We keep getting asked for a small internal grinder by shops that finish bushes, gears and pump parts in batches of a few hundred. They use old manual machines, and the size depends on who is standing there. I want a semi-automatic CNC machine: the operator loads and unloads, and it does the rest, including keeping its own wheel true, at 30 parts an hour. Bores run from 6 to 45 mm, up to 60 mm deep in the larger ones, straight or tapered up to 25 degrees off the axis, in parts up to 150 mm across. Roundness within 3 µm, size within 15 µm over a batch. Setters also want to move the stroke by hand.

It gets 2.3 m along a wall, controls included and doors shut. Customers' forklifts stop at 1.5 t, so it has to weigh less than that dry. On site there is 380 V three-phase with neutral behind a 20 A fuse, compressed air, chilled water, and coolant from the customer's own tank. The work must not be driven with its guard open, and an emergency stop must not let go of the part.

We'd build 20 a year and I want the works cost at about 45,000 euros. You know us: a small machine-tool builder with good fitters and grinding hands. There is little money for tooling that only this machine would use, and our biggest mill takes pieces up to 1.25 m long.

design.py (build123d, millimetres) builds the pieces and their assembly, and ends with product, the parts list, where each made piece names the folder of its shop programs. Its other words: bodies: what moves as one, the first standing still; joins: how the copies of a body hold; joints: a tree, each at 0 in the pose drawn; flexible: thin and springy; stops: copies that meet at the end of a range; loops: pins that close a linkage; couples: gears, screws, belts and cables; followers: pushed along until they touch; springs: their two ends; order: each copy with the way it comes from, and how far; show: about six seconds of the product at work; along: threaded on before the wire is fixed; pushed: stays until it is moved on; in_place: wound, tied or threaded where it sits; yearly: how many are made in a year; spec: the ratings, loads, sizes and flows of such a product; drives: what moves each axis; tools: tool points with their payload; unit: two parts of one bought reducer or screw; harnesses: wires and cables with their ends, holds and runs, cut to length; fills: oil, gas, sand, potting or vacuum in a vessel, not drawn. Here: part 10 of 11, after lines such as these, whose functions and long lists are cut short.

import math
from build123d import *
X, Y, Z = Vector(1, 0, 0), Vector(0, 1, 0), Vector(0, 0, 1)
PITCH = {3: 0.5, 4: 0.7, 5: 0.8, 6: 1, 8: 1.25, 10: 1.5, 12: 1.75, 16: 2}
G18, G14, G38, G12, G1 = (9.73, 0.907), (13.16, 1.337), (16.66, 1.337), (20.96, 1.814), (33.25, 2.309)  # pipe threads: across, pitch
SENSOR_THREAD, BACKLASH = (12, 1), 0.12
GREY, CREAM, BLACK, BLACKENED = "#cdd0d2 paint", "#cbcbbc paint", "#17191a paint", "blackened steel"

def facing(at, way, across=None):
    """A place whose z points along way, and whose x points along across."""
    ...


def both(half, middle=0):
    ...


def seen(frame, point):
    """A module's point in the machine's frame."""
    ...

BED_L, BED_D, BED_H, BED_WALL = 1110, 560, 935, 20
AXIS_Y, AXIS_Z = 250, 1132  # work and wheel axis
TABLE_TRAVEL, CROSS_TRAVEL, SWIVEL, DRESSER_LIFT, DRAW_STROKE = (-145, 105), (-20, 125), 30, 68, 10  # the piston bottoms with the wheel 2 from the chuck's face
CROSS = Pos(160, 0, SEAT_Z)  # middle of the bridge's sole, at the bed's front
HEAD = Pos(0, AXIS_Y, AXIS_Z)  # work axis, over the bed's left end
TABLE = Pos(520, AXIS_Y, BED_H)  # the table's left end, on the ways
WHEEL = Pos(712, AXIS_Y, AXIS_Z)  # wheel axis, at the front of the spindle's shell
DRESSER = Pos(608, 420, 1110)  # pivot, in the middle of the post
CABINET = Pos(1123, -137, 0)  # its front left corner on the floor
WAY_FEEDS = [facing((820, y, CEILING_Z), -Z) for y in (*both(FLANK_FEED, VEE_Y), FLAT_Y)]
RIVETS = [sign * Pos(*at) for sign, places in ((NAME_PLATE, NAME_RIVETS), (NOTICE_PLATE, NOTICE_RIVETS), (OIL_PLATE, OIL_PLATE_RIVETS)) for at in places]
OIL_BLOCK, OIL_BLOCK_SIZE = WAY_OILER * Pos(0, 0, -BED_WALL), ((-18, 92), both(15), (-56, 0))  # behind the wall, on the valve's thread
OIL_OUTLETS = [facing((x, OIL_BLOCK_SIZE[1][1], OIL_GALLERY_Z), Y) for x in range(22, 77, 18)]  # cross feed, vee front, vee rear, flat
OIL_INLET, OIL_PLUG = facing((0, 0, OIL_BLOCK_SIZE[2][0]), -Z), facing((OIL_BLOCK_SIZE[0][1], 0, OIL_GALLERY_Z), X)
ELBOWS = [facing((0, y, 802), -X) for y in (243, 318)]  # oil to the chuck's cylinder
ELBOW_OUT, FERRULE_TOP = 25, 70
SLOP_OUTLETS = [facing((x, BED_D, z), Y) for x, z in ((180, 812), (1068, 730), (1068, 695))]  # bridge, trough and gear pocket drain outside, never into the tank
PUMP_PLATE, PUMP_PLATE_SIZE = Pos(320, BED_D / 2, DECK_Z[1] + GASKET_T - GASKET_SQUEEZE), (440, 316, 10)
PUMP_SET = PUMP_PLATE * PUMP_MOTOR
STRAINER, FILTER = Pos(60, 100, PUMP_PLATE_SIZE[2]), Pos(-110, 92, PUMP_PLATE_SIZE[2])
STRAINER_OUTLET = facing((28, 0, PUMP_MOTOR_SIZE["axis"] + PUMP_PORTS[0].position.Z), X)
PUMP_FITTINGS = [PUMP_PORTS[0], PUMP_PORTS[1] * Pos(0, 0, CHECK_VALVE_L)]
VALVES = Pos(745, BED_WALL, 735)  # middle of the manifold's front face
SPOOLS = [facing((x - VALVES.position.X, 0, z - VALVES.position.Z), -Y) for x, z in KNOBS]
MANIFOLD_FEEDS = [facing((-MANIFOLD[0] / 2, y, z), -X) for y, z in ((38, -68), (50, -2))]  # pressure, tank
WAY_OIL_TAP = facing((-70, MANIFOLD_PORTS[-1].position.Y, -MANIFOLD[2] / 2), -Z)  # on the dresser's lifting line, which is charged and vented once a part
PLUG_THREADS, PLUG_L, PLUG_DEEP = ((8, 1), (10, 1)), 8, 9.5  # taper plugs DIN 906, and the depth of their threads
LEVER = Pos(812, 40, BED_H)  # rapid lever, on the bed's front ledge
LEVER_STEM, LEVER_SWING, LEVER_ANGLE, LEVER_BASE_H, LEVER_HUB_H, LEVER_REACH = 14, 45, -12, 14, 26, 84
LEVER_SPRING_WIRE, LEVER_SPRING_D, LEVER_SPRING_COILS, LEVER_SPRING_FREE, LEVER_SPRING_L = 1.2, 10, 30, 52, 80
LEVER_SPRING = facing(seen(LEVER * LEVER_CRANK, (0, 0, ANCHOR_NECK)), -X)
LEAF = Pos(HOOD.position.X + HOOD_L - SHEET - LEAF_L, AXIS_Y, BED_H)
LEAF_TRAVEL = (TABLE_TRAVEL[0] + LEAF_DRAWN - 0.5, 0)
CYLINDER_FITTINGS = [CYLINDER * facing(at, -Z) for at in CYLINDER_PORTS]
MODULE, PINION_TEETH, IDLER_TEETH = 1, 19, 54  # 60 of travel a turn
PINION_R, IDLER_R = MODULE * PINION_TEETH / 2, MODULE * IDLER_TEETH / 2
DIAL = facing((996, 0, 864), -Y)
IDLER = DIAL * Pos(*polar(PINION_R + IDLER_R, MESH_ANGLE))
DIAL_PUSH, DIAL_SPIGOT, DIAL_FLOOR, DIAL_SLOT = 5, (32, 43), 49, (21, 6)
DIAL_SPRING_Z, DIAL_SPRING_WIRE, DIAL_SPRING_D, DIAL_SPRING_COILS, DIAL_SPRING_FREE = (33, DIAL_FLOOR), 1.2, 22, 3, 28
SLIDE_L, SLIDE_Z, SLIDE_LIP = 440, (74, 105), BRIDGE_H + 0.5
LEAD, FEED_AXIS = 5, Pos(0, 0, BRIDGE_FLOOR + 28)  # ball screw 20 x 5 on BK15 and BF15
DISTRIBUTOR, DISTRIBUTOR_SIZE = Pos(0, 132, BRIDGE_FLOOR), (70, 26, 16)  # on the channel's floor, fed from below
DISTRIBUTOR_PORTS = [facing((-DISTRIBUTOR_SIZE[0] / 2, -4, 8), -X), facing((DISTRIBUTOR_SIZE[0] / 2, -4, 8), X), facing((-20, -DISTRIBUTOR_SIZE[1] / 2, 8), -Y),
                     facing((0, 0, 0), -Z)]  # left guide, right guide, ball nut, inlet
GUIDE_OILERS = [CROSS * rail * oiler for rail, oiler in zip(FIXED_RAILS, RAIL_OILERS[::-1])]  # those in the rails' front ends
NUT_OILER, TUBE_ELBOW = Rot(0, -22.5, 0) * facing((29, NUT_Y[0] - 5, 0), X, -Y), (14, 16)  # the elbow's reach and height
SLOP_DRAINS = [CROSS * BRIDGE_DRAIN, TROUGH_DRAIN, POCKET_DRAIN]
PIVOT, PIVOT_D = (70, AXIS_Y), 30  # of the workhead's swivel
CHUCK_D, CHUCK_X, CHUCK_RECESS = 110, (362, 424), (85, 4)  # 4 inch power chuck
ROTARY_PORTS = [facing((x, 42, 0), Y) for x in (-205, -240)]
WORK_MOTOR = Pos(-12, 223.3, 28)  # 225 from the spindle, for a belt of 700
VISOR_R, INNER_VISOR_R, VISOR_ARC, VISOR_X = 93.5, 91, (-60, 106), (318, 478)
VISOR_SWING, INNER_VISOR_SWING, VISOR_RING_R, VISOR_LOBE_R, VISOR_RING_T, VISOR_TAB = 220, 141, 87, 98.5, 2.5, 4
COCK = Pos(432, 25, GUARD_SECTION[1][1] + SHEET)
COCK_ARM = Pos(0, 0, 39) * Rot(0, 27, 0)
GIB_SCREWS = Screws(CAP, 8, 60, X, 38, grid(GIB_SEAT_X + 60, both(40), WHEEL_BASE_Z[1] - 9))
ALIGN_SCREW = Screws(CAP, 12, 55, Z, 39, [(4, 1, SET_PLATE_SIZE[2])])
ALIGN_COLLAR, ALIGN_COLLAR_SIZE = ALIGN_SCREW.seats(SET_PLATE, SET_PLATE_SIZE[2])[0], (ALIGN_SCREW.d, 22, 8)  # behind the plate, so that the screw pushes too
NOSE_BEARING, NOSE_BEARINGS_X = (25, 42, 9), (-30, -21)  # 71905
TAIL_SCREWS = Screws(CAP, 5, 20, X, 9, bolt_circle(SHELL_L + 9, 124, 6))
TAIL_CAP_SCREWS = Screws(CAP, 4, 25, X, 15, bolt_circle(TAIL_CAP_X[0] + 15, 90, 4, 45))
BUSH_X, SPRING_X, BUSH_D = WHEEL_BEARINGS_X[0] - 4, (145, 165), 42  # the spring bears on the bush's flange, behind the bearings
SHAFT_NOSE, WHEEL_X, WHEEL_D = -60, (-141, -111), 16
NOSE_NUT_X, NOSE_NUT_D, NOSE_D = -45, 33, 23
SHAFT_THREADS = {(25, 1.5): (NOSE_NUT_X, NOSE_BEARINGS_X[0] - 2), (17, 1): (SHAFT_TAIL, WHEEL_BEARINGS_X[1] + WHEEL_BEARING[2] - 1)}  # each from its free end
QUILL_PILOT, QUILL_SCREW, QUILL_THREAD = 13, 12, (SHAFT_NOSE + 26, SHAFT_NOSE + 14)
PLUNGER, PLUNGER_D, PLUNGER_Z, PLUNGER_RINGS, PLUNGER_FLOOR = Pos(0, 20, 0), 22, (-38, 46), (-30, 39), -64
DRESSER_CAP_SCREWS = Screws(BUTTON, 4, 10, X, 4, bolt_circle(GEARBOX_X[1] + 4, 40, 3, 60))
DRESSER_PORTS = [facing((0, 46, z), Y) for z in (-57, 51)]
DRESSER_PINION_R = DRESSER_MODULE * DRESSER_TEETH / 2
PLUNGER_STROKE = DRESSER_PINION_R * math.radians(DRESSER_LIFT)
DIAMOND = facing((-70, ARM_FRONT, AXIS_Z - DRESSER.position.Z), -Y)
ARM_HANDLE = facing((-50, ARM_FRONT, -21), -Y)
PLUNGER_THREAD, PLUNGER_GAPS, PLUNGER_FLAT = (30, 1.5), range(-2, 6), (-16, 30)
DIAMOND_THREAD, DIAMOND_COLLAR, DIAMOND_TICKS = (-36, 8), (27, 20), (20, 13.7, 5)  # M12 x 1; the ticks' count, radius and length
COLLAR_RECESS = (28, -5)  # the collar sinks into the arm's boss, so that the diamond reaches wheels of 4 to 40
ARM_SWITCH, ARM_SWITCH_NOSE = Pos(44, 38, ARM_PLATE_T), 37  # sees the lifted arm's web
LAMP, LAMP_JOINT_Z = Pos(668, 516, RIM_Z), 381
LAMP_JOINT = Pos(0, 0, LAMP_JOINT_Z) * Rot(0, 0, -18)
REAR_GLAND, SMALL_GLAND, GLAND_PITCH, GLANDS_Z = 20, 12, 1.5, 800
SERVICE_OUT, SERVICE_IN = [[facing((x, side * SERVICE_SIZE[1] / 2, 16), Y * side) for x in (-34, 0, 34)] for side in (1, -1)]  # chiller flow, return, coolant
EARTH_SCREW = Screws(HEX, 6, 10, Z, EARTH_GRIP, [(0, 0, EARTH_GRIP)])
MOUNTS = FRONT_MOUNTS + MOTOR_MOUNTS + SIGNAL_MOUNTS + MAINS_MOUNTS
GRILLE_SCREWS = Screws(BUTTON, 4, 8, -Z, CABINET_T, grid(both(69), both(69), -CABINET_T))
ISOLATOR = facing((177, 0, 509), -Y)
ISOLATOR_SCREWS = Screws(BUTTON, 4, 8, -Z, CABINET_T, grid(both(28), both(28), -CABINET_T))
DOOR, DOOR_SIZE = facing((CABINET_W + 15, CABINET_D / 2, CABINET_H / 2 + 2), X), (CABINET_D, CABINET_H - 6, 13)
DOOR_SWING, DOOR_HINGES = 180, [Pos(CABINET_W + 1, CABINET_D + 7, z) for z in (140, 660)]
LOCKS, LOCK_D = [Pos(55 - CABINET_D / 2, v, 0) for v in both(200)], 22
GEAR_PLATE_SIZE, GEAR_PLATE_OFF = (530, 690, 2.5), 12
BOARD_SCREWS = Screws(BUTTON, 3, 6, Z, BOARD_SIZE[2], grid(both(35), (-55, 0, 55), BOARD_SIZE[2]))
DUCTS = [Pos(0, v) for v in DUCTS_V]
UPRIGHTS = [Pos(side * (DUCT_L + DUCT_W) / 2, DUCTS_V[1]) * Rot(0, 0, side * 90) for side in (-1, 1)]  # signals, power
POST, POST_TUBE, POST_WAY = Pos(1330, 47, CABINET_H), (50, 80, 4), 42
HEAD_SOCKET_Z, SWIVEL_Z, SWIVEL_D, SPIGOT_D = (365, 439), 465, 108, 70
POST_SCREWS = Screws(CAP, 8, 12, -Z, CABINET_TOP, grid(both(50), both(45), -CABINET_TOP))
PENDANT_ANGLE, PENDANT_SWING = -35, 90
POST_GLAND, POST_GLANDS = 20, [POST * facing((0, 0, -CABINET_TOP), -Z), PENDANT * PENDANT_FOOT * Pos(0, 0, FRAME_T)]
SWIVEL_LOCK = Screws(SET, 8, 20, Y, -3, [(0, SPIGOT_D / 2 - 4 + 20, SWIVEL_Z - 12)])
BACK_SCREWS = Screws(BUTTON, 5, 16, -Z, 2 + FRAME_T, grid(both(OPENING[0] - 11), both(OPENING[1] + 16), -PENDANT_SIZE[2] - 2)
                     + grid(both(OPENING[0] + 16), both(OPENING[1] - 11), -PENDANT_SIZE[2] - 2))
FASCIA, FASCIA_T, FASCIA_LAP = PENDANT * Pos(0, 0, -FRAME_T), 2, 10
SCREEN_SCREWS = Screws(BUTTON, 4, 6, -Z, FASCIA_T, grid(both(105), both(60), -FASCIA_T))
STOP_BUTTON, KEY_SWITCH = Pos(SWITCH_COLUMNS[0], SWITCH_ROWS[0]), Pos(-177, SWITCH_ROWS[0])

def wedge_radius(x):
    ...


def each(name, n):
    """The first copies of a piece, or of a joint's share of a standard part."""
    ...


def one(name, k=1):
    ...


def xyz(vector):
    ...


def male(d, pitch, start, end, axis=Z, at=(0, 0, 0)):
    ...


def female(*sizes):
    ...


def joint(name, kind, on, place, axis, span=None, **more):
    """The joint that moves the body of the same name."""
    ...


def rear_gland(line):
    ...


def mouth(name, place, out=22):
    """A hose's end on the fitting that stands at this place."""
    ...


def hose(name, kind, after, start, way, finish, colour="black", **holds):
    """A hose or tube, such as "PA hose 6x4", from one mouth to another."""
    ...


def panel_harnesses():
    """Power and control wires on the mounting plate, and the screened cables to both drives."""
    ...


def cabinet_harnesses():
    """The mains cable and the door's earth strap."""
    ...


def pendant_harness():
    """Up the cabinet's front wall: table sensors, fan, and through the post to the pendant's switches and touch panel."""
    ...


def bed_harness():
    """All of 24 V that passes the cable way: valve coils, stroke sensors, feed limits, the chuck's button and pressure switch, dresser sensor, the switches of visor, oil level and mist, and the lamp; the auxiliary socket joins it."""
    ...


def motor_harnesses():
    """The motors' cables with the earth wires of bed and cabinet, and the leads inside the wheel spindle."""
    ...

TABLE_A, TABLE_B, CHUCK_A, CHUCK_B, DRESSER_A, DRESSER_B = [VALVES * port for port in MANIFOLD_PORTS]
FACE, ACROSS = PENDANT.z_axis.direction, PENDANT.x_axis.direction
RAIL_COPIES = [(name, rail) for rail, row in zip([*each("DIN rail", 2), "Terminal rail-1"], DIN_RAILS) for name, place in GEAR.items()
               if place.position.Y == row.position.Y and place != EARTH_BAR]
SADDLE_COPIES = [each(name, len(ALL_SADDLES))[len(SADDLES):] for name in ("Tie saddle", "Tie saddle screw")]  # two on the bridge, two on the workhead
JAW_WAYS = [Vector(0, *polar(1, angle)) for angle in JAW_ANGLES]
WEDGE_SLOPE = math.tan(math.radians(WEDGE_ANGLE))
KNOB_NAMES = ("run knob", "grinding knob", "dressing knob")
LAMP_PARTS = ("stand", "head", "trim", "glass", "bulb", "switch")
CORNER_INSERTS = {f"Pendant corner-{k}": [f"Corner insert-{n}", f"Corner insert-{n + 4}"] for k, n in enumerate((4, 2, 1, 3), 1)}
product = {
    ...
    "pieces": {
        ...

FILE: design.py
        "Gib screw": {"bought": f"cap screw M8x{GIB_SCREWS.length}, threaded to the head", "material": "steel", "finish": BLACKENED, "grams": 28, "threads": [male(8, PITCH[8], 0, -GIB_SCREWS.length)]},
        "Wheelhead cap": {"folder": "wheelhead_cap", "material": "cast iron", "finish": CREAM},
        "Long stop strip": {"folder": "long_strip", "material": "steel C45", "finish": BLACKENED},
        "Short stop strip": {"folder": "short_strip", "material": "steel C45", "finish": BLACKENED},
        "Cap screw M6x12": {"bought": "ISO4762 M6x12", "finish": "zinc steel"},
        "Align plate": {"folder": "align_plate", "material": "mild steel S235", "finish": CREAM},
        "Align screw": {"bought": f"cap screw M12x{ALIGN_SCREW.length}, threaded to the head", "material": "steel", "finish": BLACKENED, "grams": 62, "threads": [male(12, PITCH[12], 0, -ALIGN_SCREW.length)]},
        "Align collar": {"bought": "self-locking slotted nut M12, 22 x 8", "material": "steel", "finish": BLACKENED, "grams": 15, "threads": [female(12, PITCH[12], 0, ALIGN_COLLAR_SIZE[2])]},
        "Spindle shell": {"folder": "spindle_shell", "material": "steel C45", "finish": BLACKENED},
        "Shell plug": {"bought": "short taper sealing plug M8 x 1 x 6, precoated", "material": "steel", "finish": BLACKENED, "grams": 2, "threads": [male(*PLUG_THREADS[0], 0, -6)]},
        "Water jacket": {"folder": "water_jacket", "material": "stainless steel 304", "finish": "stainless steel"},
        "Jacket O-ring": {"bought": "ORING 104.5x3"},
        "Shell O-ring": {"bought": "ORING 6x1.5"},
        "Wheel motor stator": {"bought": "frameless high-frequency spindle motor 80 x 50, 4 kW, 60000 rpm, 350 V, with thermistor", "material": "electrical steel and copper", "finish": "copper", "grams": 1850},
        "Wheel motor rotor": {"bought": "frameless high-frequency spindle motor 80 x 50, 4 kW, 60000 rpm, 350 V, with thermistor", "material": "electrical steel and copper", "finish": "steel", "grams": 395},
        "Wheel shaft": {"folder": "wheel_shaft", "material": "alloy steel 42CrMo4", "finish": "ground steel",
                        "threads": [*[male(*thread, *span, X) for thread, span in SHAFT_THREADS.items()], female(QUILL_SCREW, PITCH[QUILL_SCREW], SHAFT_NOSE + 12, QUILL_THREAD[0] + 3, X)]},
        **{f"Nose bearing {side} ring": {"bought": "hybrid angular contact bearing 71905, 25 x 42 x 9, 15 deg, P4, 75000 rpm in oil mist", "material": "bearing steel 100Cr6", "finish": "ground steel", "grams": 20}
           for side in ("outer", "inner")},
        "Wheel bearing outer ring": {"bought": "hybrid angular contact bearing 7003, 17 x 35 x 10, 15 deg, P4", "material": "bearing steel 100Cr6", "finish": "ground steel", "grams": 18},
        "Wheel bearing inner ring": {"bought": "hybrid angular contact bearing 7003, 17 x 35 x 10, 15 deg, P4", "material": "bearing steel 100Cr6", "finish": "ground steel", "grams": 18},
        "Nose housing": {"folder": "nose_housing", "material": "steel C45", "finish": BLACKENED},
        "Nose cap": {"folder": "nose_cap", "material": "steel C45", "finish": BLACKENED},
        "Nose nut": {"folder": "nose_nut", "material": "alloy steel 42CrMo4", "finish": "steel", "threads": [female(*max(SHAFT_THREADS), NOSE_NUT_X, NOSE_BEARINGS_X[0] - 3, X)]},
        "Tail housing": {"folder": "tail_housing", "material": "steel C45", "finish": BLACKENED},
        "Tail housing screw": {"bought": TAIL_SCREWS.standard, "finish": BLACKENED},
        "Preload bush": {"folder": "preload_bush", "material": "alloy steel 42CrMo4", "finish": "ground steel"},
        "Preload spring": {"folder": "preload_spring", "material": "spring steel", "finish": "steel"},
        "Wheel lock nut": {"bought": "precision lock nut M17 x 1, 28 x 10", "material": "steel", "finish": BLACKENED, "grams": 28, "threads": [female(17, 1, 0, 10)]},
        "Tail cap": {"folder": "tail_cap", "material": "steel C45", "finish": BLACKENED},
        "Tail cap screw": {"bought": TAIL_CAP_SCREWS.standard, "finish": BLACKENED},
        "Spindle plug": {"bought": "M23 power connector, 6 poles, 630 V 28 A, socket with plug", "material": "zinc", "finish": BLACKENED, "grams": 130, "threads": [male(20, 1.5, 0, -8)]},
        "Spindle fitting": {"bought": "hose fitting G1/8", "material": "brass", "finish": "brass", "grams": 14, "threads": [male(*G18, 0, -8)]},
        "Quill": {"folder": "quill", "material": "alloy steel 42CrMo4", "finish": "ground steel", "threads": [male(QUILL_SCREW, PITCH[QUILL_SCREW], *QUILL_THREAD, X)]},
        "Grinding wheel": {"bought": "vitrified CBN grinding wheel 16 x 30 x 6, 60 m/s", "material": "ceramic", "finish": "#2c3a3c plastic", "grams": 13},
        "Dresser post": {"folder": "dresser_post", "material": "cast iron", "finish": "#262b28 paint"},
        "Dresser rack piston": {"folder": "rack_piston", "material": "alloy steel 42CrMo4", "finish": "steel"},
        "Dresser O-ring": {"bought": "ORING 18.4x2"},
        "Dresser head O-ring": {"bought": "ORING 20x2"},
        "Dresser plug": {"bought": "screw plug DIN908 M30 x 1.5 with seal", "material": "steel", "finish": BLACKENED, "grams": 78, "threads": [male(*PLUNGER_THREAD, 0, -11)]},
        "Dresser fitting": {"bought": "hydraulic hose fitting G1/8", "material": "steel", "finish": "zinc steel", "grams": 18, "threads": [male(*G18, 0, -8)]},
        "Dresser shaft": {"folder": "dresser_shaft", "material": "alloy steel 42CrMo4", "finish": "steel"},
        "Dresser bearing outer ring": {"bought": "sealed ball bearing 6002-2RS, 15 x 32 x 9", "material": "bearing steel 100Cr6", "finish": "ground steel", "grams": 15},
        "Dresser bearing inner ring": {"bought": "sealed ball bearing 6002-2RS, 15 x 32 x 9", "material": "bearing steel 100Cr6", "finish": "ground steel", "grams": 15},
        "Dresser disc spring": {"bought": "ball bearing disc spring 31.7 x 20.4 x 0.35, 1.1 high when free", "material": "spring steel", "finish": BLACKENED, "grams": 1.3, "flexible": True},
        "Dresser cap": {"folder": "dresser_cap", "material": "steel C45", "finish": BLACKENED},
        "Button screw M4x10": {"bought": DRESSER_CAP_SCREWS.standard, "finish": BLACKENED},
        "Dresser arm": {"folder": "dresser_arm", "material": "cast iron", "finish": CREAM, "threads": [female(12, 1, -46, COLLAR_RECESS[1], -Y, DIAMOND.position), female(8, 1.25, -15, 0, -Y, ARM_HANDLE.position)]},
        "Arm cross pin": {"bought": "grooved pin ISO8741 5x36", "material": "steel", "finish": "steel", "grams": 5.5},
        "Arm stop pin": {"bought": "grooved pin ISO8741 8x36", "material": "steel", "finish": "steel", "grams": 14},
        "Dresser stop screw": {"bought": "ISO4017 M6x16"},
        "Diamond quill": {"folder": "diamond_quill", "material": "steel C45", "finish": BLACKENED, "threads": [male(12, 1, DIAMOND_THREAD[0], DIAMOND_THREAD[1] - 3)]},
        "Diamond": {"bought": "single-point diamond dresser 0.5 carat, shank 6 x 25", "material": "steel", "finish": "steel", "grams": 5},
        "Arm handle stud": {"bought": "ROD M8x40", "finish": BLACKENED},
        "Arm ball": {"bought": "ball knob 32, M8", "material": "bakelite", "finish": "black plastic", "grams": 22, "threads": [female(8, 1.25, 0, 14)]},
        "Dresser sensor plate": {"folder": "dresser_sensor_plate", "material": "mild steel S235", "finish": BLACKENED},
        "Dresser sensor": {"bought": "inductive sensor M12, long, flush, 2 mm, PNP 24 V, with M8 connector", "material": "brass", "finish": "chrome", "grams": 35,
                           "threads": [male(*SENSOR_THREAD, 0, -ARM_SWITCH_NOSE)]},
        "Lamp stand": {"bought": "halogen machine lamp 24 V 35 W on a stalk with friction joint", "material": "steel", "finish": CREAM, "grams": 750},
        "Lamp head": {"bought": "halogen machine lamp 24 V 35 W on a stalk with friction joint", "material": "aluminium", "finish": "#d9d6d2 paint", "grams": 330},
        "Lamp trim": {"bought": "halogen machine lamp 24 V 35 W on a stalk with friction joint", "material": "bakelite", "finish": "black plastic", "grams": 70},
        "Lamp glass": {"bought": "halogen machine lamp 24 V 35 W on a stalk with friction joint", "material": "glass", "finish": "clear", "grams": 45},
        "Lamp bulb": {"bought": "halogen machine lamp 24 V 35 W on a stalk with friction joint", "material": "aluminium", "finish": "chrome", "grams": 50},
        "Lamp switch": {"bought": "halogen machine lamp 24 V 35 W on a stalk with friction joint", "material": "PA6", "finish": "#d4643a plastic", "grams": 4},
        "Rear gland": {"bought": "cable gland M20 x 1.5", "material": "PA6", "finish": "black plastic", "grams": 12, "threads": [male(20, 1.5, 0, -8)]},
        "Small gland": {"bought": "cable gland M12 x 1.5", "material": "PA6", "finish": "black plastic", "grams": 4, "threads": [male(SMALL_GLAND, GLAND_PITCH, 0, -8)]},
        "Service block": {"folder": "service_block", "material": "aluminium 6061-T6", "finish": "aluminium", "threads": [female(*G14, 0, -12, port.z_axis.direction, port.position) for port in SERVICE_OUT + SERVICE_IN]},
        "Service fitting": {"bought": "hose fitting G1/4", "material": "brass", "finish": "brass", "grams": 25, "threads": [male(*G14, 0, -8)]},
        "Service coupler": {"bought": "quick coupler G1/4 for water", "material": "brass", "finish": "brass", "grams": 60, "threads": [male(*G14, 0, -8)]},
        "Oil mist unit": {"bought": "air filter regulator with oil-mist lubricator and pressure switch, G1/4, 2.5 bar", "material": "aluminium", "finish": "aluminium", "grams": 750},
        "Cabinet wall": {"folder": "cabinet_wall", "material": "steel DC01", "finish": GREY},
        "Cabinet top": {"folder": "cabinet_top", "material": "mild steel S235", "finish": GREY},
        "Cabinet floor": {"folder": "cabinet_floor", "material": "steel DC01", "finish": GREY},
        "Cabinet sill": {"folder": "cabinet_sill", "material": "steel DC01", "finish": GREY},
        "Cabinet spacer": {"bought": "weld-on spacer 9 x 25 x 13", "material": "mild steel S235", "finish": GREY, "grams": 44},
        "Cable way collar": {"folder": "cable_way_collar", "material": "mild steel S235", "finish": GREY},
        "Cable way seal": {"bought": "split gel-lined cable seal 70 for two bundles, IP54", "material": "rubber NBR", "finish": "black rubber", "grams": 45},
        "Plate boss": {"bought": "weld-on threaded boss M6, 25 x 12", "material": "mild steel S235", "finish": GREY, "grams": 43, "threads": [female(6, 1, 0, GEAR_PLATE_OFF)]},
        "Earth boss": {"bought": "weld-on earthing boss M6, 25 x 12", "material": "mild steel S235", "finish": "copper", "grams": 43, "threads": [female(6, 1, 0, GEAR_PLATE_OFF)]},
        "Earth lock washer": {"bought": "serrated lock washer DIN6798 A 6.4", "material": "steel", "finish": "zinc steel", "grams": 0.4},
        "Earth screw": {"bought": EARTH_SCREW.standard},
        "Door stop": {"folder": "door_stop", "material": "mild steel S235", "finish": GREY},
        "Cabinet door": {"folder": "cabinet_door", "material": "steel DC01", "finish": GREY},
        "Door seal": {"bought": "self-adhesive hollow door seal 12 x 18, 13 high when pressed", "material": "rubber NBR", "finish": "black rubber", "grams": 245},
        "Door hinge pin": {"bought": "screw-on hinge 12 x 104", "material": "mild steel S235", "finish": "zinc steel", "grams": 45},
        "Door hinge sleeve": {"bought": "screw-on hinge 12 x 104", "material": "mild steel S235", "finish": "zinc steel", "grams": 30},
        "Button screw M4x6": {"bought": "ISO7380 M4x6"},
        "Door lock housing": {"bought": "quarter-turn cam lock M22, double bit", "material": "zinc", "finish": "chrome", "grams": 40, "threads": [male(LOCK_D, 1, 0, -16)]},
        "Door lock cam": {"bought": "quarter-turn cam lock M22, double bit", "material": "steel", "finish": "zinc steel", "grams": 35},
        "Filter fan": {"bought": "filter fan 150, 24 V 5 W, 55 m3/h", "material": "ABS", "finish": "#e2dccc plastic", "grams": 480, "threads": [female(4, 0.7, 0, 7, Z, (u, v, 0)) for u, v, _ in GRILLE_SCREWS.places]},
        "Inlet filter": {"bought": "louvred filter 150 with mat", "material": "ABS", "finish": "#e2dccc plastic", "grams": 190, "threads": [female(4, 0.7, 0, 7, Z, (u, v, 0)) for u, v, _ in GRILLE_SCREWS.places]},
        "Main isolator": {"bought": "lockable main switch, 3 poles with N and PE terminals, 32 A, 400 V, with detent", "material": "PA6", "finish": "#e2a90c plastic", "grams": 220, "threads": [female(4, 0.7, 0, 9, Z, (u, v, 0)) for u, v, _ in ISOLATOR_SCREWS.places]},
        "Isolator knob": {"bought": "lockable main switch, 3 poles with N and PE terminals, 32 A, 400 V, with detent", "material": "PA6", "finish": "#6e2522 plastic", "grams": 40},
        "Sensor gland": {"bought": "cable gland M16 x 1.5 with a three-hole insert", "material": "PA6", "finish": "#e2dccc plastic", "grams": 8, "threads": [male(16, 1.5, 0, -8)]},
        "Auxiliary socket": {"bought": "panel socket M12, 4 poles, A-coded, 24 V, with solder cups", "material": "brass", "finish": "chrome", "grams": 22, "threads": [male(16, GLAND_PITCH, 0, -11)]},
        "Sensor gland nut": {"bought": "gland nut M16 x 1.5", "material": "brass", "finish": "zinc steel", "grams": 4, "threads": [female(16, 1.5, 0, 3)]},
        "Tie mount": {"bought": "self-adhesive tie mount 20 x 20", "material": "PA6", "finish": "black plastic", "grams": 1.2},
        "Tie saddle": {"bought": "screw-on tie saddle 26 x 16", "material": "PA6", "finish": "black plastic", "grams": 1.2},
        "Mains gland": {"bought": "cable gland M25 x 1.5", "material": "PA6", "finish": "black plastic", "grams": 18, "threads": [male(25, 1.5, 0, -8)]},
        "Mains gland nut": {"bought": "gland nut M25 x 1.5", "material": "brass", "finish": "zinc steel", "grams": 6, "threads": [female(25, 1.5, 0, 3)]},
        "Mounting plate": {"folder": "mounting_plate", "material": "galvanised steel DX51D", "finish": "zinc steel"},
        "Drive plate": {"folder": "drive_plate", "material": "galvanised steel DX51D", "finish": "zinc steel"},
        "Wheel inverter": {"bought": "high-frequency inverter 4 kW, 380 V, 1000 Hz, with safe torque off, braking chopper and RS485", "material": "ABS and aluminium", "finish": "dark grey plastic", "grams": 2200},
        "Brake resistor": {"bought": "aluminium-housed braking resistor 150 ohm, 150 W, 6 kJ a stop, with leads", "material": "aluminium", "finish": "aluminium", "grams": 190},
        "Servo drive": {"bought": "servo drive 1 kW, 380 V, pulse input, with safe torque off", "material": "ABS and aluminium", "finish": "dark grey plastic", "grams": 1700},
        "Valve driver board": {"folder": "valve_driver_board", "material": "FR4", "finish": "green plastic"},
        "Board standoff": {"bought": "hexagon standoff M3 x 10", "material": "brass", "finish": "brass", "grams": 2, "threads": [male(3, 0.5, -10, -16), female(3, 0.5, 0, -7)]},
        "Board screw": {"bought": BOARD_SCREWS.standard, "finish": "zinc steel"},
        "DIN rail": {"bought": "top-hat rail 35 x 7.5, 430 long", "material": "steel", "finish": "zinc steel", "grams": 150},
        "Terminal rail": {"bought": "top-hat rail 35 x 7.5, 330 long", "material": "steel", "finish": "zinc steel", "grams": 115},
        "Wiring duct": {"bought": "slotted wiring duct 25 x 80, 480 long", "material": "PVC", "finish": "grey plastic", "grams": 125},
        "Wiring duct lid": {"bought": "snap-on duct lid 25, 479 long", "material": "PVC", "finish": "grey plastic", "grams": 30},
        "Upright duct": {"bought": "slotted wiring duct 25 x 80, 385 long", "material": "PVC", "finish": "grey plastic", "grams": 95},
        "Upright duct lid": {"bought": "snap-on duct lid 25, 384 long", "material": "PVC", "finish": "grey plastic", "grams": 24},
        "Earth bar": {"bought": "earth bar, 2 x 10 ways", "material": "brass", "finish": "brass", "grams": 85},
        "Breaker": {"bought": "circuit breaker, 3 poles, C16, 400 V, clips on DIN rail", "material": "PA6", "finish": "white plastic", "grams": 375},
        "Motor switch": {"bought": "motor protective switch 1.6 to 2.5 A, 400 V, clips on DIN rail", "material": "PA6", "finish": "grey plastic", "grams": 260},
        "Control breaker": {"bought": "circuit breaker, 1 pole, C6, clips on DIN rail", "material": "PA6", "finish": "white plastic", "grams": 125},
        "Supply": {"bought": "power supply 220 V to 24 V dc 10 A, clips on DIN rail", "material": "aluminium", "finish": "aluminium", "grams": 1000},
        "Controller": {"bought": "motion controller 24 V, 14 inputs, 10 outputs in three groups, pulse axis, two RS485 ports, clips on DIN rail", "material": "ABS", "finish": "dark grey plastic", "grams": 415},
        "Inputs": {"bought": "expansion module 24 V, 14 inputs, 8 outputs, clips on DIN rail", "material": "ABS", "finish": "dark grey plastic", "grams": 310},
        "Safety relay": {"bought": "safety relay 24 V, two channels, one contact delayed by 4 s, clips on DIN rail", "material": "PA6", "finish": "yellow plastic", "grams": 190},
        "Contactor": {"bought": "contactor 3 poles 16 A, two mirror break contacts, coil 24 V dc, clips on DIN rail", "material": "PA6", "finish": "grey plastic", "grams": 290},
        "Terminal": {"bought": "terminal block 4 mm2, 32 A, clips on DIN rail", "material": "PA6", "finish": "grey plastic", "grams": 9},
        "Earth terminal": {"bought": "earth terminal block 4 mm2, clamps on DIN rail", "material": "PA6", "finish": "#8fb81f plastic", "grams": 13},
        "Sensor terminal": {"bought": "three-tier terminal block 1.5 mm2, clips on DIN rail", "material": "PA6", "finish": "grey plastic", "grams": 15},
        "Terminal bridge": {"bought": "plug-in bridge for terminal blocks, 13 poles", "material": "brass", "finish": "red plastic", "grams": 8},
        "End stop": {"bought": "end clamp, clips on DIN rail", "material": "PA6", "finish": "grey plastic", "grams": 9},
        "Post foot": {"folder": "post_foot", "material": "aluminium A356", "finish": CREAM},
        "Post foot screw": {"bought": POST_SCREWS.standard, "finish": BLACKENED},
        "Post tube": {"folder": "post_tube", "material": "mild steel S235", "finish": GREY},
        "Post head": {"folder": "post_head", "material": "aluminium A356", "finish": CREAM},
        "Pendant lock screw": {"bought": SWIVEL_LOCK.standard, "finish": BLACKENED},
        "Post gland": {"bought": "cable gland M20 x 1.5, for 10 to 14", "material": "PA6", "finish": "black plastic", "grams": 11, "threads": [male(POST_GLAND, GLAND_PITCH, 0, -8)]},
        "Post gland nut": {"bought": "gland nut M20 x 1.5", "material": "brass", "finish": "zinc steel", "grams": 5, "threads": [female(POST_GLAND, GLAND_PITCH, 0, 3)]},
        "Pendant swivel": {"folder": "pendant_swivel", "material": "steel C45", "finish": "chrome"},
        "Pendant top": {"folder": "pendant_top", "material": "aluminium 5052-H32", "finish": "#e6e3e2 paint"},
        "Pendant side": {"folder": "pendant_side", "material": "aluminium 5052-H32", "finish": "#e6e3e2 paint"},
        "Pendant bottom": {"folder": "pendant_bottom", "material": "aluminium 5052-H32", "finish": "#e6e3e2 paint"},
        "Pendant corner": {"folder": "pendant_corner", "material": "PA12", "finish": "#23282f plastic"},
        "Pendant back": {"folder": "pendant_back", "material": "aluminium 5052-H32", "finish": "#e6e3e2 paint"},
        "Button screw M5x16": {"bought": BACK_SCREWS.standard, "finish": "zinc steel"},
        "Corner insert": {"bought": "INSERT M5x8"},
        "Fascia": {"folder": "fascia", "material": "aluminium 5052-H32", "finish": "#1c2a38 paint"},
        "Touch panel": {"bought": "touch panel 7 inch, 24 V 5 W, RS485", "material": "ABS", "finish": "#4d6781 plastic", "grams": 650, "threads": [female(4, 0.7, 0, 5, Z, (u, v, 0)) for u, v, _ in SCREEN_SCREWS.places]},
        "Touch panel glass": {"bought": "touch panel 7 inch, 24 V 5 W, RS485", "material": "glass", "finish": "#7f96a6 plastic", "grams": 35},
        "Push button": {"bought": "compact push button 22 mm, momentary, 1 NO and 1 NC, 24 V", "material": "PA6", "finish": "chrome", "grams": 30, "threads": [male(22, 1, 0, -14)]},
        "Green button cap": {"bought": "compact push button 22 mm, momentary, 1 NO and 1 NC, 24 V", "material": "PA6", "finish": "#0b9377 plastic", "grams": 4},
        "Red button cap": {"bought": "compact push button 22 mm, momentary, 1 NO and 1 NC, 24 V", "material": "PA6", "finish": "#7c3038 plastic", "grams": 4},
        "Selector switch": {"bought": "compact selector switch 22 mm, two positions, 24 V", "material": "PA6", "finish": "chrome", "grams": 30, "threads": [male(22, 1, 0, -14)]},
        "Selector knob": {"bought": "compact selector switch 22 mm, two positions, 24 V", "material": "PA6", "finish": "black plastic", "grams": 6},
        "Pilot lamp": {"bought": "LED pilot lamp 22 mm, 24 V 0.5 W", "material": "PA6", "finish": "black plastic", "grams": 18, "threads": [male(22, 1, 0, -14)]},
        "White lens": {"bought": "LED pilot lamp 22 mm, 24 V 0.5 W", "material": "PC", "finish": "white plastic", "grams": 4},
        "Orange lens": {"bought": "LED pilot lamp 22 mm, 24 V 0.5 W", "material": "PC", "finish": "#f0600f plastic", "grams": 4},
        "Emergency stop": {"bought": "emergency stop button 22 mm, latching, 2 NC, 24 V", "material": "PA6", "finish": "black plastic", "grams": 35, "threads": [male(22, 1, 0, -14)]},
        "Emergency stop head": {"bought": "emergency stop button 22 mm, latching, 2 NC, 24 V", "material": "PA6", "finish": "#8e3634 plastic", "grams": 14},
        "Panel nut M22": {"bought": "panel nut M22 x 1, 3 thick", "material": "brass", "finish": "zinc steel", "grams": 5, "threads": [female(22, 1, 0, 3)]},
        "Key switch": {"bought": "key switch 16 mm, 24 V, for set-up mode", "material": "zinc", "finish": "grey steel", "grams": 25, "threads": [male(16, 1, 0, -12)]},
        "Key switch nut": {"bought": "panel nut M16 x 1, 3 thick", "material": "brass", "finish": "zinc steel", "grams": 4, "threads": [female(16, 1, 0, 3)]},
        "Left grip bracket": {"folder": "left_grip_bracket", "material": "aluminium 6061-T6", "finish": CREAM},
        "Right grip bracket": {"folder": "right_grip_bracket", "material": "aluminium 6061-T6", "finish": CREAM},
        "Grip bar": {"folder": "grip_bar", "material": "stainless steel 304", "finish": "chrome"},
    },
    "bodies": {
        "frame": ["Bed-1"],
        "pump rotor": ["Pump motor shaft-1", "Pump coupling-1", "Gear pump shaft-1"],
        "run knob": ["Run spool-1", "Spool O-ring-1", "Valve knob-1", "Knob screw-1"],
        "grinding knob": ["Throttle spool-1", "Spool O-ring-2", "Valve knob-2", "Knob screw-2"],
        "dressing knob": ["Throttle spool-2", "Spool O-ring-3", "Valve knob-3", "Knob screw-3"],
        "rapid lever": ["Lever spool-1", one("Lever O-ring"), "Lever hub-1", "Lever stop pin-1", "Lever rod-1", "Lever ball-1", "Spring anchor-1"],
        "table": ["Table-1", "Piston-1", "Piston O-ring-1", "Piston rod-1", "Rod bracket-1", *each("Rod bracket screw", 2), one("Rod nut"), "Table rack-1",
            *each("Rack screw", 3), "Table cover-1", "Table apron-1", *each("Table cover screw", 7), *each("Way wiper", 2),
            *each("Way wiper screw", 8), *each("Stroke dog", 2), "End dog-1", "Dress dog-1", *each("Dog T-nut", 4), *each("Dog screw", 4),
            "Dog arm-1", *each("Dress dog screw", 1), *each("Leaf drive screw", 2), "Wheelhead base-1",
            *each("Wheelhead base bolt", 4), "Wheelhead housing-1", "Wheelhead gib-1", *each("Gib screw", 2), "Wheelhead cap-1", *each("Wheelhead clamp screw", 6),
            "Long stop strip-1", "Short stop strip-1", *each("Strip screw", 3), "Align plate-1", *each("Align plate screw", 4), "Align screw-1", "Align collar-1",
            "Spindle shell-1", *each("Shell plug", 4), *each("Shell O-ring", 3), "Water jacket-1", *each("Jacket O-ring", 2), "Wheel motor stator-1",
            *each("Nose bearing outer ring", 2), *each("Wheel bearing outer ring", 2), "Nose housing-1", *each("Nose housing screw", 6), "Nose cap-1", *each("Nose cap screw", 3),
            "Tail housing-1", *each("Tail housing screw", 6), "Preload bush-1", "Preload spring-1", "Tail cap-1", *each("Tail cap screw", 4),
            "Spindle plug-1", *each("Spindle fitting", 3)],
        "cover leaf": ["Cover leaf-1", "Slide wiper-2"],
        "idler": ["Idler gear-1"],
        "dial pinion": ["Dial pinion-1"],
        "hand dial": ["Hand dial-1", one("Dial set screw"), "Dial handle-1"],
        "slide": ["Cross slide-1", *each("Roller guide carriage", 2), *each("Slide screw", 10), *each("Access plug", 3), "Slide wiper-1", "Ball nut-1", "Nut oil elbow-1", *each("Ball nut screw", 6), "Nut housing-1",
            "Slide apron-1", *each("Slide cover screw", 4)[2:], "Swivel pin-1", *each("Bolt keeper", 2), *each("Keeper screw", 4), "Indicator block-1",
            *each("Indicator block screw", 2), "Dial indicator-1", "Indicator thumb screw-1"],
        "feed screw": ["Ball screw-1", "Free support inner ring-1", "Fixed support inner ring-1", "Feed lock nut-1", "Feed coupling-1", "Feed servo shaft-1"],
        "workhead": ["Workhead-1", *each("Swivel bolt", 2), *each("Swivel washer", 2), *each("Swivel nut", 2), "Workhead lid-1", *each("Workhead lid screw", 4),
            "Button plate-1", *each("Button plate screw", 4), "Chuck button-1", "Green button cap-1", one("Switch nut"), "Index plate-1",
            *each("Grease nipple", 2), "Spindle sleeve-1", *each("Work bearing outer ring", 3), "Outer spacer-1", "Work front cap-1",
            *each("Work front cap screw", 4), "Work rear cap-1", *each("Work rear cap screw", 4), "Rotary cylinder distributor-1", "Drain elbow-1",
            *each("Cylinder fitting", 4)[2:], "Cylinder stay-1", *each("Cylinder stay screw", 2), "Work motor case-1", *each("Work motor bolt", 4),
            *each("Work motor nut", 4), "Work belt-1", "Belt back plate-1", "Belt cover-1", *each("Belt cover screw", 4), "Cylinder cover-1",
            "Cylinder cover floor-1", *each("Cylinder cover screw", 7), "Guard plate-1", "Chuck guard-1", *each("Chuck guard screw", 4), "Visor felt-1",
            *each("Visor stop screw", 1), "Visor switch-1", "Small gland-3",
            "Coolant cock-1", "Coolant cock nut-1", "Coolant nozzle-1", "Small gland-1", *[name for names in SADDLE_COPIES for name in names[2:]]],
        "work spindle": ["Work spindle-1", *each("Work bearing inner ring", 3), "Inner spacer-1", "Work lock nut-1", "Chuck plate-1", *each("Chuck plate screw", 3),
            "Chuck body-1", *each("Chuck screw", 3), "Cylinder adapter-1", *each("Cylinder adapter screw", 4), "Cylinder adapter lock-1",
            "Rotary cylinder body-1", "Spindle key-1", "Spindle pulley slow-1", "Spindle pulley fast-1"],
        "draw bar": ["Chuck wedge-1", "Draw bar-1", "Rotary cylinder piston-1"],
        "jaw 1": ["Chuck jaw-1"],
        "jaw 2": ["Chuck jaw-2"],
        "jaw 3": ["Chuck jaw-3"],
        "work rotor": ["Work motor shaft-1", "Motor pulley slow-1", "Motor pulley fast-1", "Pulley washer-1", one("Pulley bolt")],
        "visor": ["Visor ring-1", "Visor-1", "Visor knob-1"],
        "inner visor": ["Inner visor ring-1", "Inner visor-1"],
        "cock lever": ["Coolant cock lever-1"],
        "wheel spindle": ["Wheel motor rotor-1", "Wheel shaft-1", *each("Nose bearing inner ring", 2), *each("Wheel bearing inner ring", 2), "Nose nut-1", "Wheel lock nut-1", "Quill-1",
            "Grinding wheel-1"],
        "dresser piston": ["Dresser rack piston-1", "Dresser O-ring-1", "Dresser head O-ring-1"],
        "dresser arm": ["Dresser shaft-1", *each("Dresser bearing inner ring", 2), "Dresser arm-1", *each("Arm clamp screw", 1), "Arm cross pin-1", "Arm stop pin-1", "Diamond quill-1",
            "Diamond quill lock-1", "Diamond-1", "Arm handle stud-1", "Arm ball-1"],
        "lamp head": [f"Lamp {name}-1" for name in LAMP_PARTS[1:]],
        "door": ["Earth boss-3", "Earth lock washer-3", "Earth screw-3", "Cabinet door-1", "Door seal-1", *each("Door hinge sleeve", 2), *each("Hinge screw", 8)[4:],
            *each("Door lock housing", 2), *each("Door lock nut", 2)],
        "lower lock": ["Door lock cam-1"],
        "upper lock": ["Door lock cam-2"],
        "isolator": ["Isolator knob-1"],
        "pendant": ["Pendant swivel-1", *each("Pendant swivel screw", 4), "Pendant top-1", *each("Pendant side", 2), "Pendant bottom-1",
            *each("Pendant corner", 4), *each("Corner insert", 8), "Pendant back-1", *each("Pendant back screw", 8), "Fascia-1", "Touch panel-1", "Touch panel glass-1",
            *each("Touch panel screw", 4), *each("Push button", 4), *each("Green button cap", 4)[1:], "Red button cap-1", *each("Selector switch", 5),
            *each("Selector knob", 5), *each("Pilot lamp", 2), "White lens-1", "Orange lens-1", "Emergency stop-1", *each("Switch nut", 13)[1:],
            "Key switch-1", "Key switch nut-1", "Left grip bracket-1", "Right grip bracket-1", "Grip bar-1", *each("Grip screw", 4), "Post gland-2", "Post gland nut-2"],
        "stop button": ["Emergency stop head-1"],
    },

    "joins": [
        *[[a, b, "glue"] for a, b in (("Index plate-1", "Workhead-1"), ("Grinding wheel-1", "Quill-1"), (one("Dial set screw"), "Hand dial-1"),
                                      ("Touch panel glass-1", "Touch panel-1"), ("Door seal-1", "Cabinet door-1"), ("Visor felt-1", "Guard plate-1"), ("Slide wiper-1", "Cross slide-1"),
                                      ("Slide wiper-2", "Cover leaf-1"), ("Slide wiper-3", "Table hood-1"), ("Nose nut-1", "Wheel shaft-1"))],
        *[[f"Tie mount-{k}", "Cabinet floor-1" if place.z_axis.direction == Z else "Cabinet wall-1", "glue"] for k, place in enumerate(MOUNTS, 1)],
        *[[f"{duct} lid-{k + 1}", f"{duct}-{k + 1}", "snap"] for duct, places in (("Wiring duct", DUCTS), ("Upright duct", UPRIGHTS)) for k in range(len(places))],
        *[[name, "Bed-1", "press"] for name in [*each("Port grommet", 2), *each("Plate rivet", len(RIVETS)), "Ledge cap-1"]], ["Cable way seal-1", "Cable way collar-1", "press"],
        *[[bridge, "Sensor terminal-5", "press"] for bridge in each("Terminal bridge", 2)],
        *[[insert, corner, "press"] for corner, inserts in CORNER_INSERTS.items() for insert in inserts],
        *[[a, b, "press"] for a, b in (("Swivel pin-1", "Cross slide-1"), ("Port bush-1", "Cylinder rod cap-1"), ("Wheel motor stator-1", "Water jacket-1"),
                                       ("Wheel motor rotor-1", "Wheel shaft-1"), ("Lever stop pin-1", "Lever hub-1"), ("Arm cross pin-1", "Dresser arm-1"),
                                       ("Arm stop pin-1", "Dresser arm-1"), ("Diamond-1", "Diamond quill-1"), ("Rod wiper-1", "Cylinder rod cap-1"),
                                       ("Rod seal-1", "Cylinder rod cap-1"), ("Dresser bearing inner ring-1", "Dresser shaft-1"), ("Dresser bearing inner ring-2", "Dresser shaft-1"))],
        *[[a, b, "weld"] for a, b in (("Chuck guard-1", "Guard plate-1"), ("Visor-1", "Visor ring-1"), ("Visor knob-1", "Visor-1"), ("Inner visor-1", "Inner visor ring-1"),
                                      ("Cylinder cover floor-1", "Cylinder cover-1"), ("Cabinet sill-1", "Cabinet floor-1"), ("Cabinet sill-2", "Cabinet top-1"))],
        *[[a, "Cabinet wall-1", "weld"] for a in ["Cabinet top-1", "Cabinet floor-1", "Door stop-1", "Cable way collar-1"] + each("Cabinet spacer", 4) + each("Plate boss", 8) + each("Earth boss", 2)],
        ["Earth boss-3", "Cabinet door-1", "weld"],
        ["Finger ring-1", "Louvred cover-1", "snap"],
        ["Feed coupling-1", "Ball screw-1", "clamp"], ["Feed coupling-1", "Feed servo shaft-1", "clamp"], ["Wheelhead cap-1", "Spindle shell-1", "clamp"],
        ["Pump coupling-1", "Pump motor shaft-1", "clamp"], ["Pump coupling-1", "Gear pump shaft-1", "clamp"], ["Dresser arm-1", "Dresser shaft-1", "clamp"],
        *[[name, rail, "clamp" if name.startswith("End stop") else "snap"] for name, rail in RAIL_COPIES],
    ],
    "joints": [
        joint("table", "slide", "frame", TABLE, X, TABLE_TRAVEL, after={"dresser piston": -PLUNGER_STROKE}),
        joint("cover leaf", "slide", "frame", LEAF, X, LEAF_TRAVEL),
        joint("idler", "hinge", "frame", IDLER, Y),
        joint("dial pinion", "hinge", "frame", DIAL, Y),
        joint("hand dial", "turn-slide", "frame", DIAL, Y, (0, DIAL_PUSH)),
        joint("slide", "slide", "frame", CROSS * FEED_AXIS, Y, CROSS_TRAVEL),
        joint("feed screw", "hinge", "frame", CROSS * FEED_AXIS, Y),
        joint("workhead", "hinge", "slide", CROSS * Pos(*PIVOT, SLIDE_Z[1]), Z, (-SWIVEL, 0), holds_by=["Workhead-1", "Cross slide-1"]),
        joint("work spindle", "hinge", "workhead", HEAD, X),
        joint("work rotor", "hinge", "workhead", HEAD * WORK_MOTOR, X),
        joint("draw bar", "slide", "work spindle", HEAD, X, (-DRAW_STROKE, 0)),
        *[joint(f"jaw {k}", "slide", "work spindle", HEAD * Pos(CHUCK_X[1], 0, 0), way, (-DRAW_STROKE * WEDGE_SLOPE, 0)) for k, way in enumerate(JAW_WAYS, 1)],
        joint("visor", "hinge", "workhead", HEAD * Pos(VISOR_X[0], 0, 0), X, (0, VISOR_SWING), holds_by=["Visor felt-1", "Visor ring-1"]),
        joint("inner visor", "hinge", "workhead", HEAD * Pos(VISOR_X[0], 0, 0), X, (0, INNER_VISOR_SWING)),
        joint("cock lever", "hinge", "workhead", HEAD * COCK * COCK_ARM * Pos(18, 0, 0), Y, (-90, 0), holds_by=["Coolant cock-1", "Coolant cock lever-1"]),
        joint("wheel spindle", "hinge", "table", WHEEL, X),
        joint("dresser arm", "hinge", "frame", DRESSER, -X, (0, DRESSER_LIFT)),
        joint("dresser piston", "slide", "frame", DRESSER * PLUNGER, Z, (-PLUNGER_STROKE, 0)),
        joint("pump rotor", "hinge", "frame", PUMP_SET, X),
        *[joint(name, "hinge", "frame", VALVES * seat, Y, holds_by=[f"Spool O-ring-{k}", "Manifold-1"]) for k, (name, seat) in enumerate(zip(KNOB_NAMES, SPOOLS), 1)],
        joint("rapid lever", "hinge", "frame", LEVER, Z, (-LEVER_SWING, 0), holds_by=[one("Lever O-ring"), "Manifold-1"]),
        joint("lamp head", "hinge", "frame", LAMP * LAMP_JOINT, LAMP_JOINT.x_axis.direction, (-30, 20), holds_by=["Lamp stand-1", "Lamp head-1"]),
        joint("pendant", "hinge", "frame", POST * Pos(0, 0, SWIVEL_Z), Z, both(PENDANT_SWING, -PENDANT_ANGLE), holds_by=["Pendant lock screw-1", "Pendant swivel-1"]),
        joint("stop button", "slide", "pendant", FASCIA * STOP_BUTTON, FACE, (-4, 0), holds_by=["Emergency stop-1", "Emergency stop head-1"]),
        joint("isolator", "hinge", "frame", CABINET * ISOLATOR, Y, (0, 90), holds_by=["Main isolator-1", "Isolator knob-1"]),
        joint("door", "hinge", "frame", CABINET * DOOR_HINGES[0], Z, (0, DOOR_SWING), after={"lower lock": 90, "upper lock": 90}),
        *[joint(name, "hinge", "door", CABINET * DOOR * place, X, (0, 90), holds_by=[f"Door lock housing-{k}", f"Door lock cam-{k}"])
          for k, (name, place) in enumerate(zip(("lower lock", "upper lock"), LOCKS), 1)],
    ],
    "stops": [
        *[{"joint": "table", "at": at, "between": ["Piston-1", cap]} for at, cap in zip(TABLE_TRAVEL, ("Cylinder blind cap-1", "Cylinder rod cap-1"))],
        *[{"joint": "slide", "at": at, "between": ["Nut housing-1", "Bridge-1"]} for at in CROSS_TRAVEL],
        *[{"joint": "workhead", "at": at, "between": ["Swivel bolt-1", "Cross slide-1"]} for at in (-SWIVEL, 0)],
        *[{"joint": "draw bar", "at": at, "between": ["Rotary cylinder piston-1", "Rotary cylinder body-1"]} for at in (-DRAW_STROKE, 0)],
        *[{"joint": "rapid lever", "at": at, "between": ["Lever stop pin-1", "Lever base-1"]} for at in (-LEVER_SWING, 0)],
        *[{"joint": "pendant", "at": at, "between": ["Pendant swivel-1", "Pendant lock screw-1"]} for at in both(PENDANT_SWING, -PENDANT_ANGLE)],
        *[{"joint": "hand dial.slide", "at": at, "between": [one("Dial set screw"), "Dial housing-1"]} for at in (0, DIAL_PUSH)],
        *[{"joint": "cover leaf", "at": at, "between": ["Cover leaf-1", stop]} for at, stop in zip(LEAF_TRAVEL, ("Leaf rail-1", "Table hood-1"))],
        *[{"joint": name, "at": at, "between": [piece, *each("Visor stop screw", 1)]}
          for name, piece, swing in (("visor", "Visor ring-1", VISOR_SWING), ("inner visor", "Inner visor ring-1", INNER_VISOR_SWING)) for at in (0, swing)],
        {"joint": "dresser arm", "at": 0, "between": ["Arm stop pin-1", "Dresser stop screw-1"]},
        {"joint": "door", "at": DOOR_SWING, "between": ["Cabinet door-1", "Door stop-1"]},
        {"joint": "dresser piston", "at": -PLUNGER_STROKE, "between": ["Dresser rack piston-1", "Dresser post-1"]},
    ],
    "loops": [{"between": [f"jaw {k}", "draw bar"], "type": "slot", "at": xyz(HEAD.position + X * 395 + way * wedge_radius(395)), "axis": xyz(X.cross(way)),
               "along": xyz((X - way * WEDGE_SLOPE).normalized())} for k, way in enumerate(JAW_WAYS, 1)],
    "followers": [{"joint": "cover leaf", "between": ["Cover leaf-1", "Leaf drive screw-1"], "pushed": True},
                  {"joint": "inner visor", "between": ["Inner visor ring-1", "Visor-1"], "pushed": True}],
    "couples": [
        {"follows": "idler", "drive": "table", "ratio": math.degrees(1 / IDLER_R), "between": ["Idler gear-1", "Table rack-1"]},
        {"follows": "dial pinion", "drive": "idler", "ratio": -IDLER_TEETH / PINION_TEETH, "between": ["Dial pinion-1", "Idler gear-1"]},
        {"follows": "feed screw", "drive": "slide", "ratio": -360 / LEAD, "between": ["Ball screw-1", "Ball nut-1"], "unit": True},
        {"follows": "work rotor", "drive": "work spindle", "between": ["Motor pulley slow-1", "Spindle pulley slow-1"], "belt": "Work belt-1"},
        {"follows": "dresser arm", "drive": "dresser piston", "ratio": -math.degrees(1 / DRESSER_PINION_R), "between": ["Dresser shaft-1", "Dresser rack piston-1"]},
    ],
    "drives": [
        {"joint": "table", "by": ["Cylinder tube-1", "Piston rod-1"], "rated": 1400, "peak": 1880, "speed": 100},
        {"joint": "slide", "by": ["Feed servo case-1", "Feed servo shaft-1"], "rated": 3600, "peak": 10700, "speed": 50},
        {"joint": "work spindle", "by": ["Work motor case-1", "Work motor shaft-1"], "rated": 12, "peak": 24, "speed": 3360},
        {"joint": "wheel spindle", "by": ["Wheel motor stator-1", "Wheel motor rotor-1"], "rated": 0.63, "peak": 0.95, "speed": 360000},
        {"joint": "draw bar", "by": ["Rotary cylinder body-1", "Rotary cylinder piston-1"], "rated": 6800, "peak": 7500, "speed": 30},
        {"joint": "dresser piston", "by": ["Dresser post-1", "Dresser rack piston-1"], "rated": 520, "peak": 570, "speed": 20},
        {"joint": "pump rotor", "by": ["Pump motor case-1", "Pump motor shaft-1"], "rated": 3.75, "peak": 8, "speed": 8400},
    ],
    "tools": [{"on": "Chuck body-1", "at": xyz(seen(HEAD, (CHUCK_X[1] + 25, 0, 0))), "payload_kg": 5},
              {"on": "Quill-1", "at": xyz(seen(WHEEL, (sum(WHEEL_X) / 2, 0, 0))), "payload_kg": 0.1}],
    "springs": [{"copy": "Preload spring-1", "from": ["table", xyz(seen(WHEEL, (SPRING_X[0], 0, 0)))], "to": ["table", xyz(seen(WHEEL, (SPRING_X[1], 0, 0)))]},
                {"copy": "Dial spring-1", "from": ["frame", xyz(seen(DIAL, (0, 0, DIAL_SPRING_Z[0])))], "to": ["hand dial", xyz(seen(DIAL, (0, 0, DIAL_SPRING_Z[1])))]},
                {"copy": "Lever spring-1", "from": ["rapid lever", xyz(LEVER_SPRING.position)], "to": ["frame", xyz(seen(LEVER_SPRING, (0, 0, LEVER_SPRING_L)))]}],
    # Supplies: 380 V, three phases with neutral and earth, 16 A, fused at 20 A on site; 5 x 4 by the mains gland to the main isolator.
    # 24 V dc, 10 A, minus earthed: the supply, behind control breaker 3; control breaker 1 guards the controls, lamp and fan, control breaker 2 the valves.
    # Wheel motor, 4 kW: breaker 1, contactor 1, wheel inverter; screened 4 x 1.5 with the thermistor's pair, by rear gland 9 to the spindle plug.
    # The controller sets the wheel's speed from its diameter, and reads it back, over RS485; the inverter brakes into its resistor.
    # Feed servo, 1 kW: breaker 2, contactor 2, servo drive, pulses from outputs 1 to 3; screened 4 x 1 and the encoder's cable, by rear glands 5 and 4.
    # Pump motor, 0.55 kW: motor switch 1, contactor 3, output 8; 4 x 1 from terminals 25 to 27.
    # Work motor, 0.45/0.75 kW: contactor 2, motor switches 2 and 3, contactors 4 and 5, outputs 9 and 10; 7 x 1 from terminals 28 to 33, by rear gland 3.
    # Eight valve coils, 1.25 A each: the expansion's outputs through the valve driver board; 2 x 0.75 to each plug, by the cable way.
    # One coil of the speed valve opens the grinding throttle and the other gives rapid; with both dead the table can only creep at dressing speed.
    # Inputs 1 to 9, on the sensor terminals: three table sensors by the sensor gland, two feed limits and the chuck button by rear gland 2,
    # the dresser's sensor by rear gland 8, the mist's pressure switch by its own gland, and the chiller's contact at the auxiliary socket, which also starts the coolant pump.
    # The expansion's inputs 9 to 11, by the cable way: both stroke sensors, and the chuck's pressure switch, without which the work motor doesn't run.
    # Its input 12, by the cable way: the tank's float switch, which ends the cycle and stops the pump.
    # Visor interlock: 2 x 0.25 from terminals 23 and 24, by rear gland 2. Its contact feeds the coils of contactors 4 and 5, and input 13, without which the table doesn't run in.
    # Lamp, 35 W: 2 x 0.75 from terminals 21 and 22, by rear gland 8. Filter fan, 5 W: 2 x 0.5 from terminals 18 and 19.
    # Touch panel, buttons, selectors and pilot lamps: wires of 0.5 from terminals 1 to 17, and RS485, up the post.
    # The emergency stop opens both channels of the safety relay, which drops contactors 2 to 5, the servo's torque and the valves; the chuck valve's detent keeps the chuck shut.
    # It also starts the inverter's quick stop, which halts the wheel in 2.5 s; after 4 s its delayed contact drops the inverter's torque and contactor 1.
    "harnesses": [
        *cabinet_harnesses(), *panel_harnesses(), pendant_harness(), bed_harness(), *motor_harnesses(),
        # Oil, 11 l/min at 15 bar: strainer, pump, check valve, manifold, the three cylinders, and back through the filter
        hose("Suction hose", "NBR hose 22x16", "Suction strainer-1", mouth("Suction strainer-1", PUMP_PLATE * STRAINER * STRAINER_OUTLET, 0),
             [114], mouth("Suction fitting-1", PUMP_SET * PUMP_FITTINGS[0])),
        hose("Pressure hose", "hydraulic hose 14x8", "Pressure gauge-1", mouth(one("Pump fitting"), PUMP_SET * PUMP_FITTINGS[1]),
             [370, [478, 65, 500], [495, 58, 610]], mouth(one("Feed fitting"), VALVES * MANIFOLD_FEEDS[0])),
        hose("Return hose", "hydraulic hose 15x10", "Pressure gauge-1", mouth(one("Feed fitting", 2), VALVES * MANIFOLD_FEEDS[1]),
             [710, [480, 95, 730], [250, 300, 640]], mouth("Return filter-1", PUMP_PLATE * FILTER, 75)),
        *[hose(f"Table hose {k}", "PA hose 10x7", "@cylinder", mouth(one("Manifold fitting", k), port), way, mouth(one("Cylinder fitting", 3 - k), CYLINDER_FITTINGS[2 - k]))
          for k, port, way in ((1, TABLE_A, [290, [950, 170, 755]]), (2, TABLE_B, [310, [530, 165, 755]]))],
        *[hose(f"Chuck tube {k}", "PA hose 10x7", "@cylinder", mouth(one("Manifold fitting", k + 2), port), way, mouth(f"Hose elbow-{3 - k}", ELBOWS[2 - k] * Rot(180, 0, 0), 32))
          for k, port, way in ((1, CHUCK_A, [1170, [960, 170, 700], [860, 280, 700], [300, 318, 780]]), (2, CHUCK_B, [655, [520, 130, 690], [300, 215, 760]]))],
        *[hose(f"Chuck hose {k + 1}", "hydraulic hose 13x6", one("Cylinder fitting", 3), mouth(f"Hose elbow-{k + 1}", elbow * facing((0, 0, ELBOW_OUT), Y), FERRULE_TOP),
               [835 - 25 * k, [-70 + 10 * k, 350 + 70 * k, 970 - 20 * k], [-165 - 10 * k, 490 + 50 * k, 975 - 20 * k], [port.position.X, 580 + 30 * k, 1055], [port.position.X, 480, AXIS_Z]],
               mouth(one("Cylinder fitting", k + 3), HEAD * port)) for k, (elbow, port) in enumerate(zip(ELBOWS, ROTARY_PORTS))],
        *[hose(f"Dresser hose {k}", "hydraulic hose 9x5", "Oil mist unit-1", mouth(one("Manifold fitting", k + 4), port), way,
               mouth(f"Dresser fitting-{k}", DRESSER * DRESSER_PORTS[k - 1]), gland=rear_gland(f"dresser {k}"))
          for k, port, way in ((1, DRESSER_A, [690, [950, 200, 640], [720, 420, 770], "gland", 425, [660, 660, 900]]),
                               (2, DRESSER_B, [600, [545, 170, 640], [630, 400, 770], "gland", 560, [625, 690, 920], [612, 610, 1120]]))],
        # Way oil, 0.4 cm3 a part: from the dresser's lifting line through the needle valve and the metering units to both ways, the guides and the ball nut; spent, it runs into the slop cans
        hose("Way oil feed", "PA hose 6x4", "Pressure gauge-1", mouth("Way oil feed fitting-1", VALVES * WAY_OIL_TAP),
             [625, [620, 100, 545], [400, 140, 570], [200, 166, 595]], mouth("Way oil feed fitting-2", OIL_BLOCK * OIL_INLET)),
        *[hose(f"Way tube {k}", "PA hose 4x2.5", "@cylinder", mouth(f"Way oil outlet-{5 - k}", OIL_BLOCK * OIL_OUTLETS[4 - k], 16),
               [length, [330 - 20 * k, 50 + 15 * k, 780], [555, feed.position.Y - 15, 802], [650, feed.position.Y, 850], [790, feed.position.Y, 852]], mouth(one("Way fitting", k), feed, 16))
          for k, (feed, length) in enumerate(zip(WAY_FEEDS, (755, 780, 880)), 1)],
        hose("Cross feed oil tube", "PA hose 4x2.5", "@bridge", mouth("Way oil outlet-1", OIL_BLOCK * OIL_OUTLETS[0], 16),
             [300], mouth("Oil distributor-1", CROSS * DISTRIBUTOR * DISTRIBUTOR_PORTS[3], 16)),
        *[hose(f"Guide tube {k + 1}", "PA hose 4x2.5", one("Guide oil fitting"), mouth("Oil distributor-1", CROSS * DISTRIBUTOR * DISTRIBUTOR_PORTS[k], 16),
               [145, *[xyz(seen(CROSS, (side * x, y, z))) for x, y, z in ((100, 130, 22), (130, 152, 44))]], mouth(one("Guide oil fitting", k + 1), GUIDE_OILERS[k], 16))
          for k, side in enumerate((-1, 1))],
        hose("Ball nut tube", "PU hose 4x2.5", "@feed screw", mouth("Oil distributor-1", CROSS * DISTRIBUTOR * DISTRIBUTOR_PORTS[2], 16),
             [345, *[xyz(seen(CROSS, at)) for at in ((-20, 40, 20), (11, 5, 38), (42, 45, 56))]], mouth("Nut oil elbow-1", CROSS * FEED_AXIS * NUT_OILER * facing((0, 0, TUBE_ELBOW[1]), X), TUBE_ELBOW[0])),
        *[hose(f"Slop hose {k + 1}", "PVC hose 13x10", after, mouth(f"Slop fitting-{k + 1}", SLOP_DRAINS[k]), way, mouth(f"Slop outlet-{k + 1}", SLOP_OUTLETS[k] * Rot(180, 0, 0), BED_WALL + 14))
          for k, (after, way) in enumerate((("@bridge", [500, [120, 160, 826], [165, 350, 820]]), ("@cylinder", [325, [1064, 340, 745]]), ("@cylinder", [480, [1010, 210, 725], [1072, 400, 702]])))],
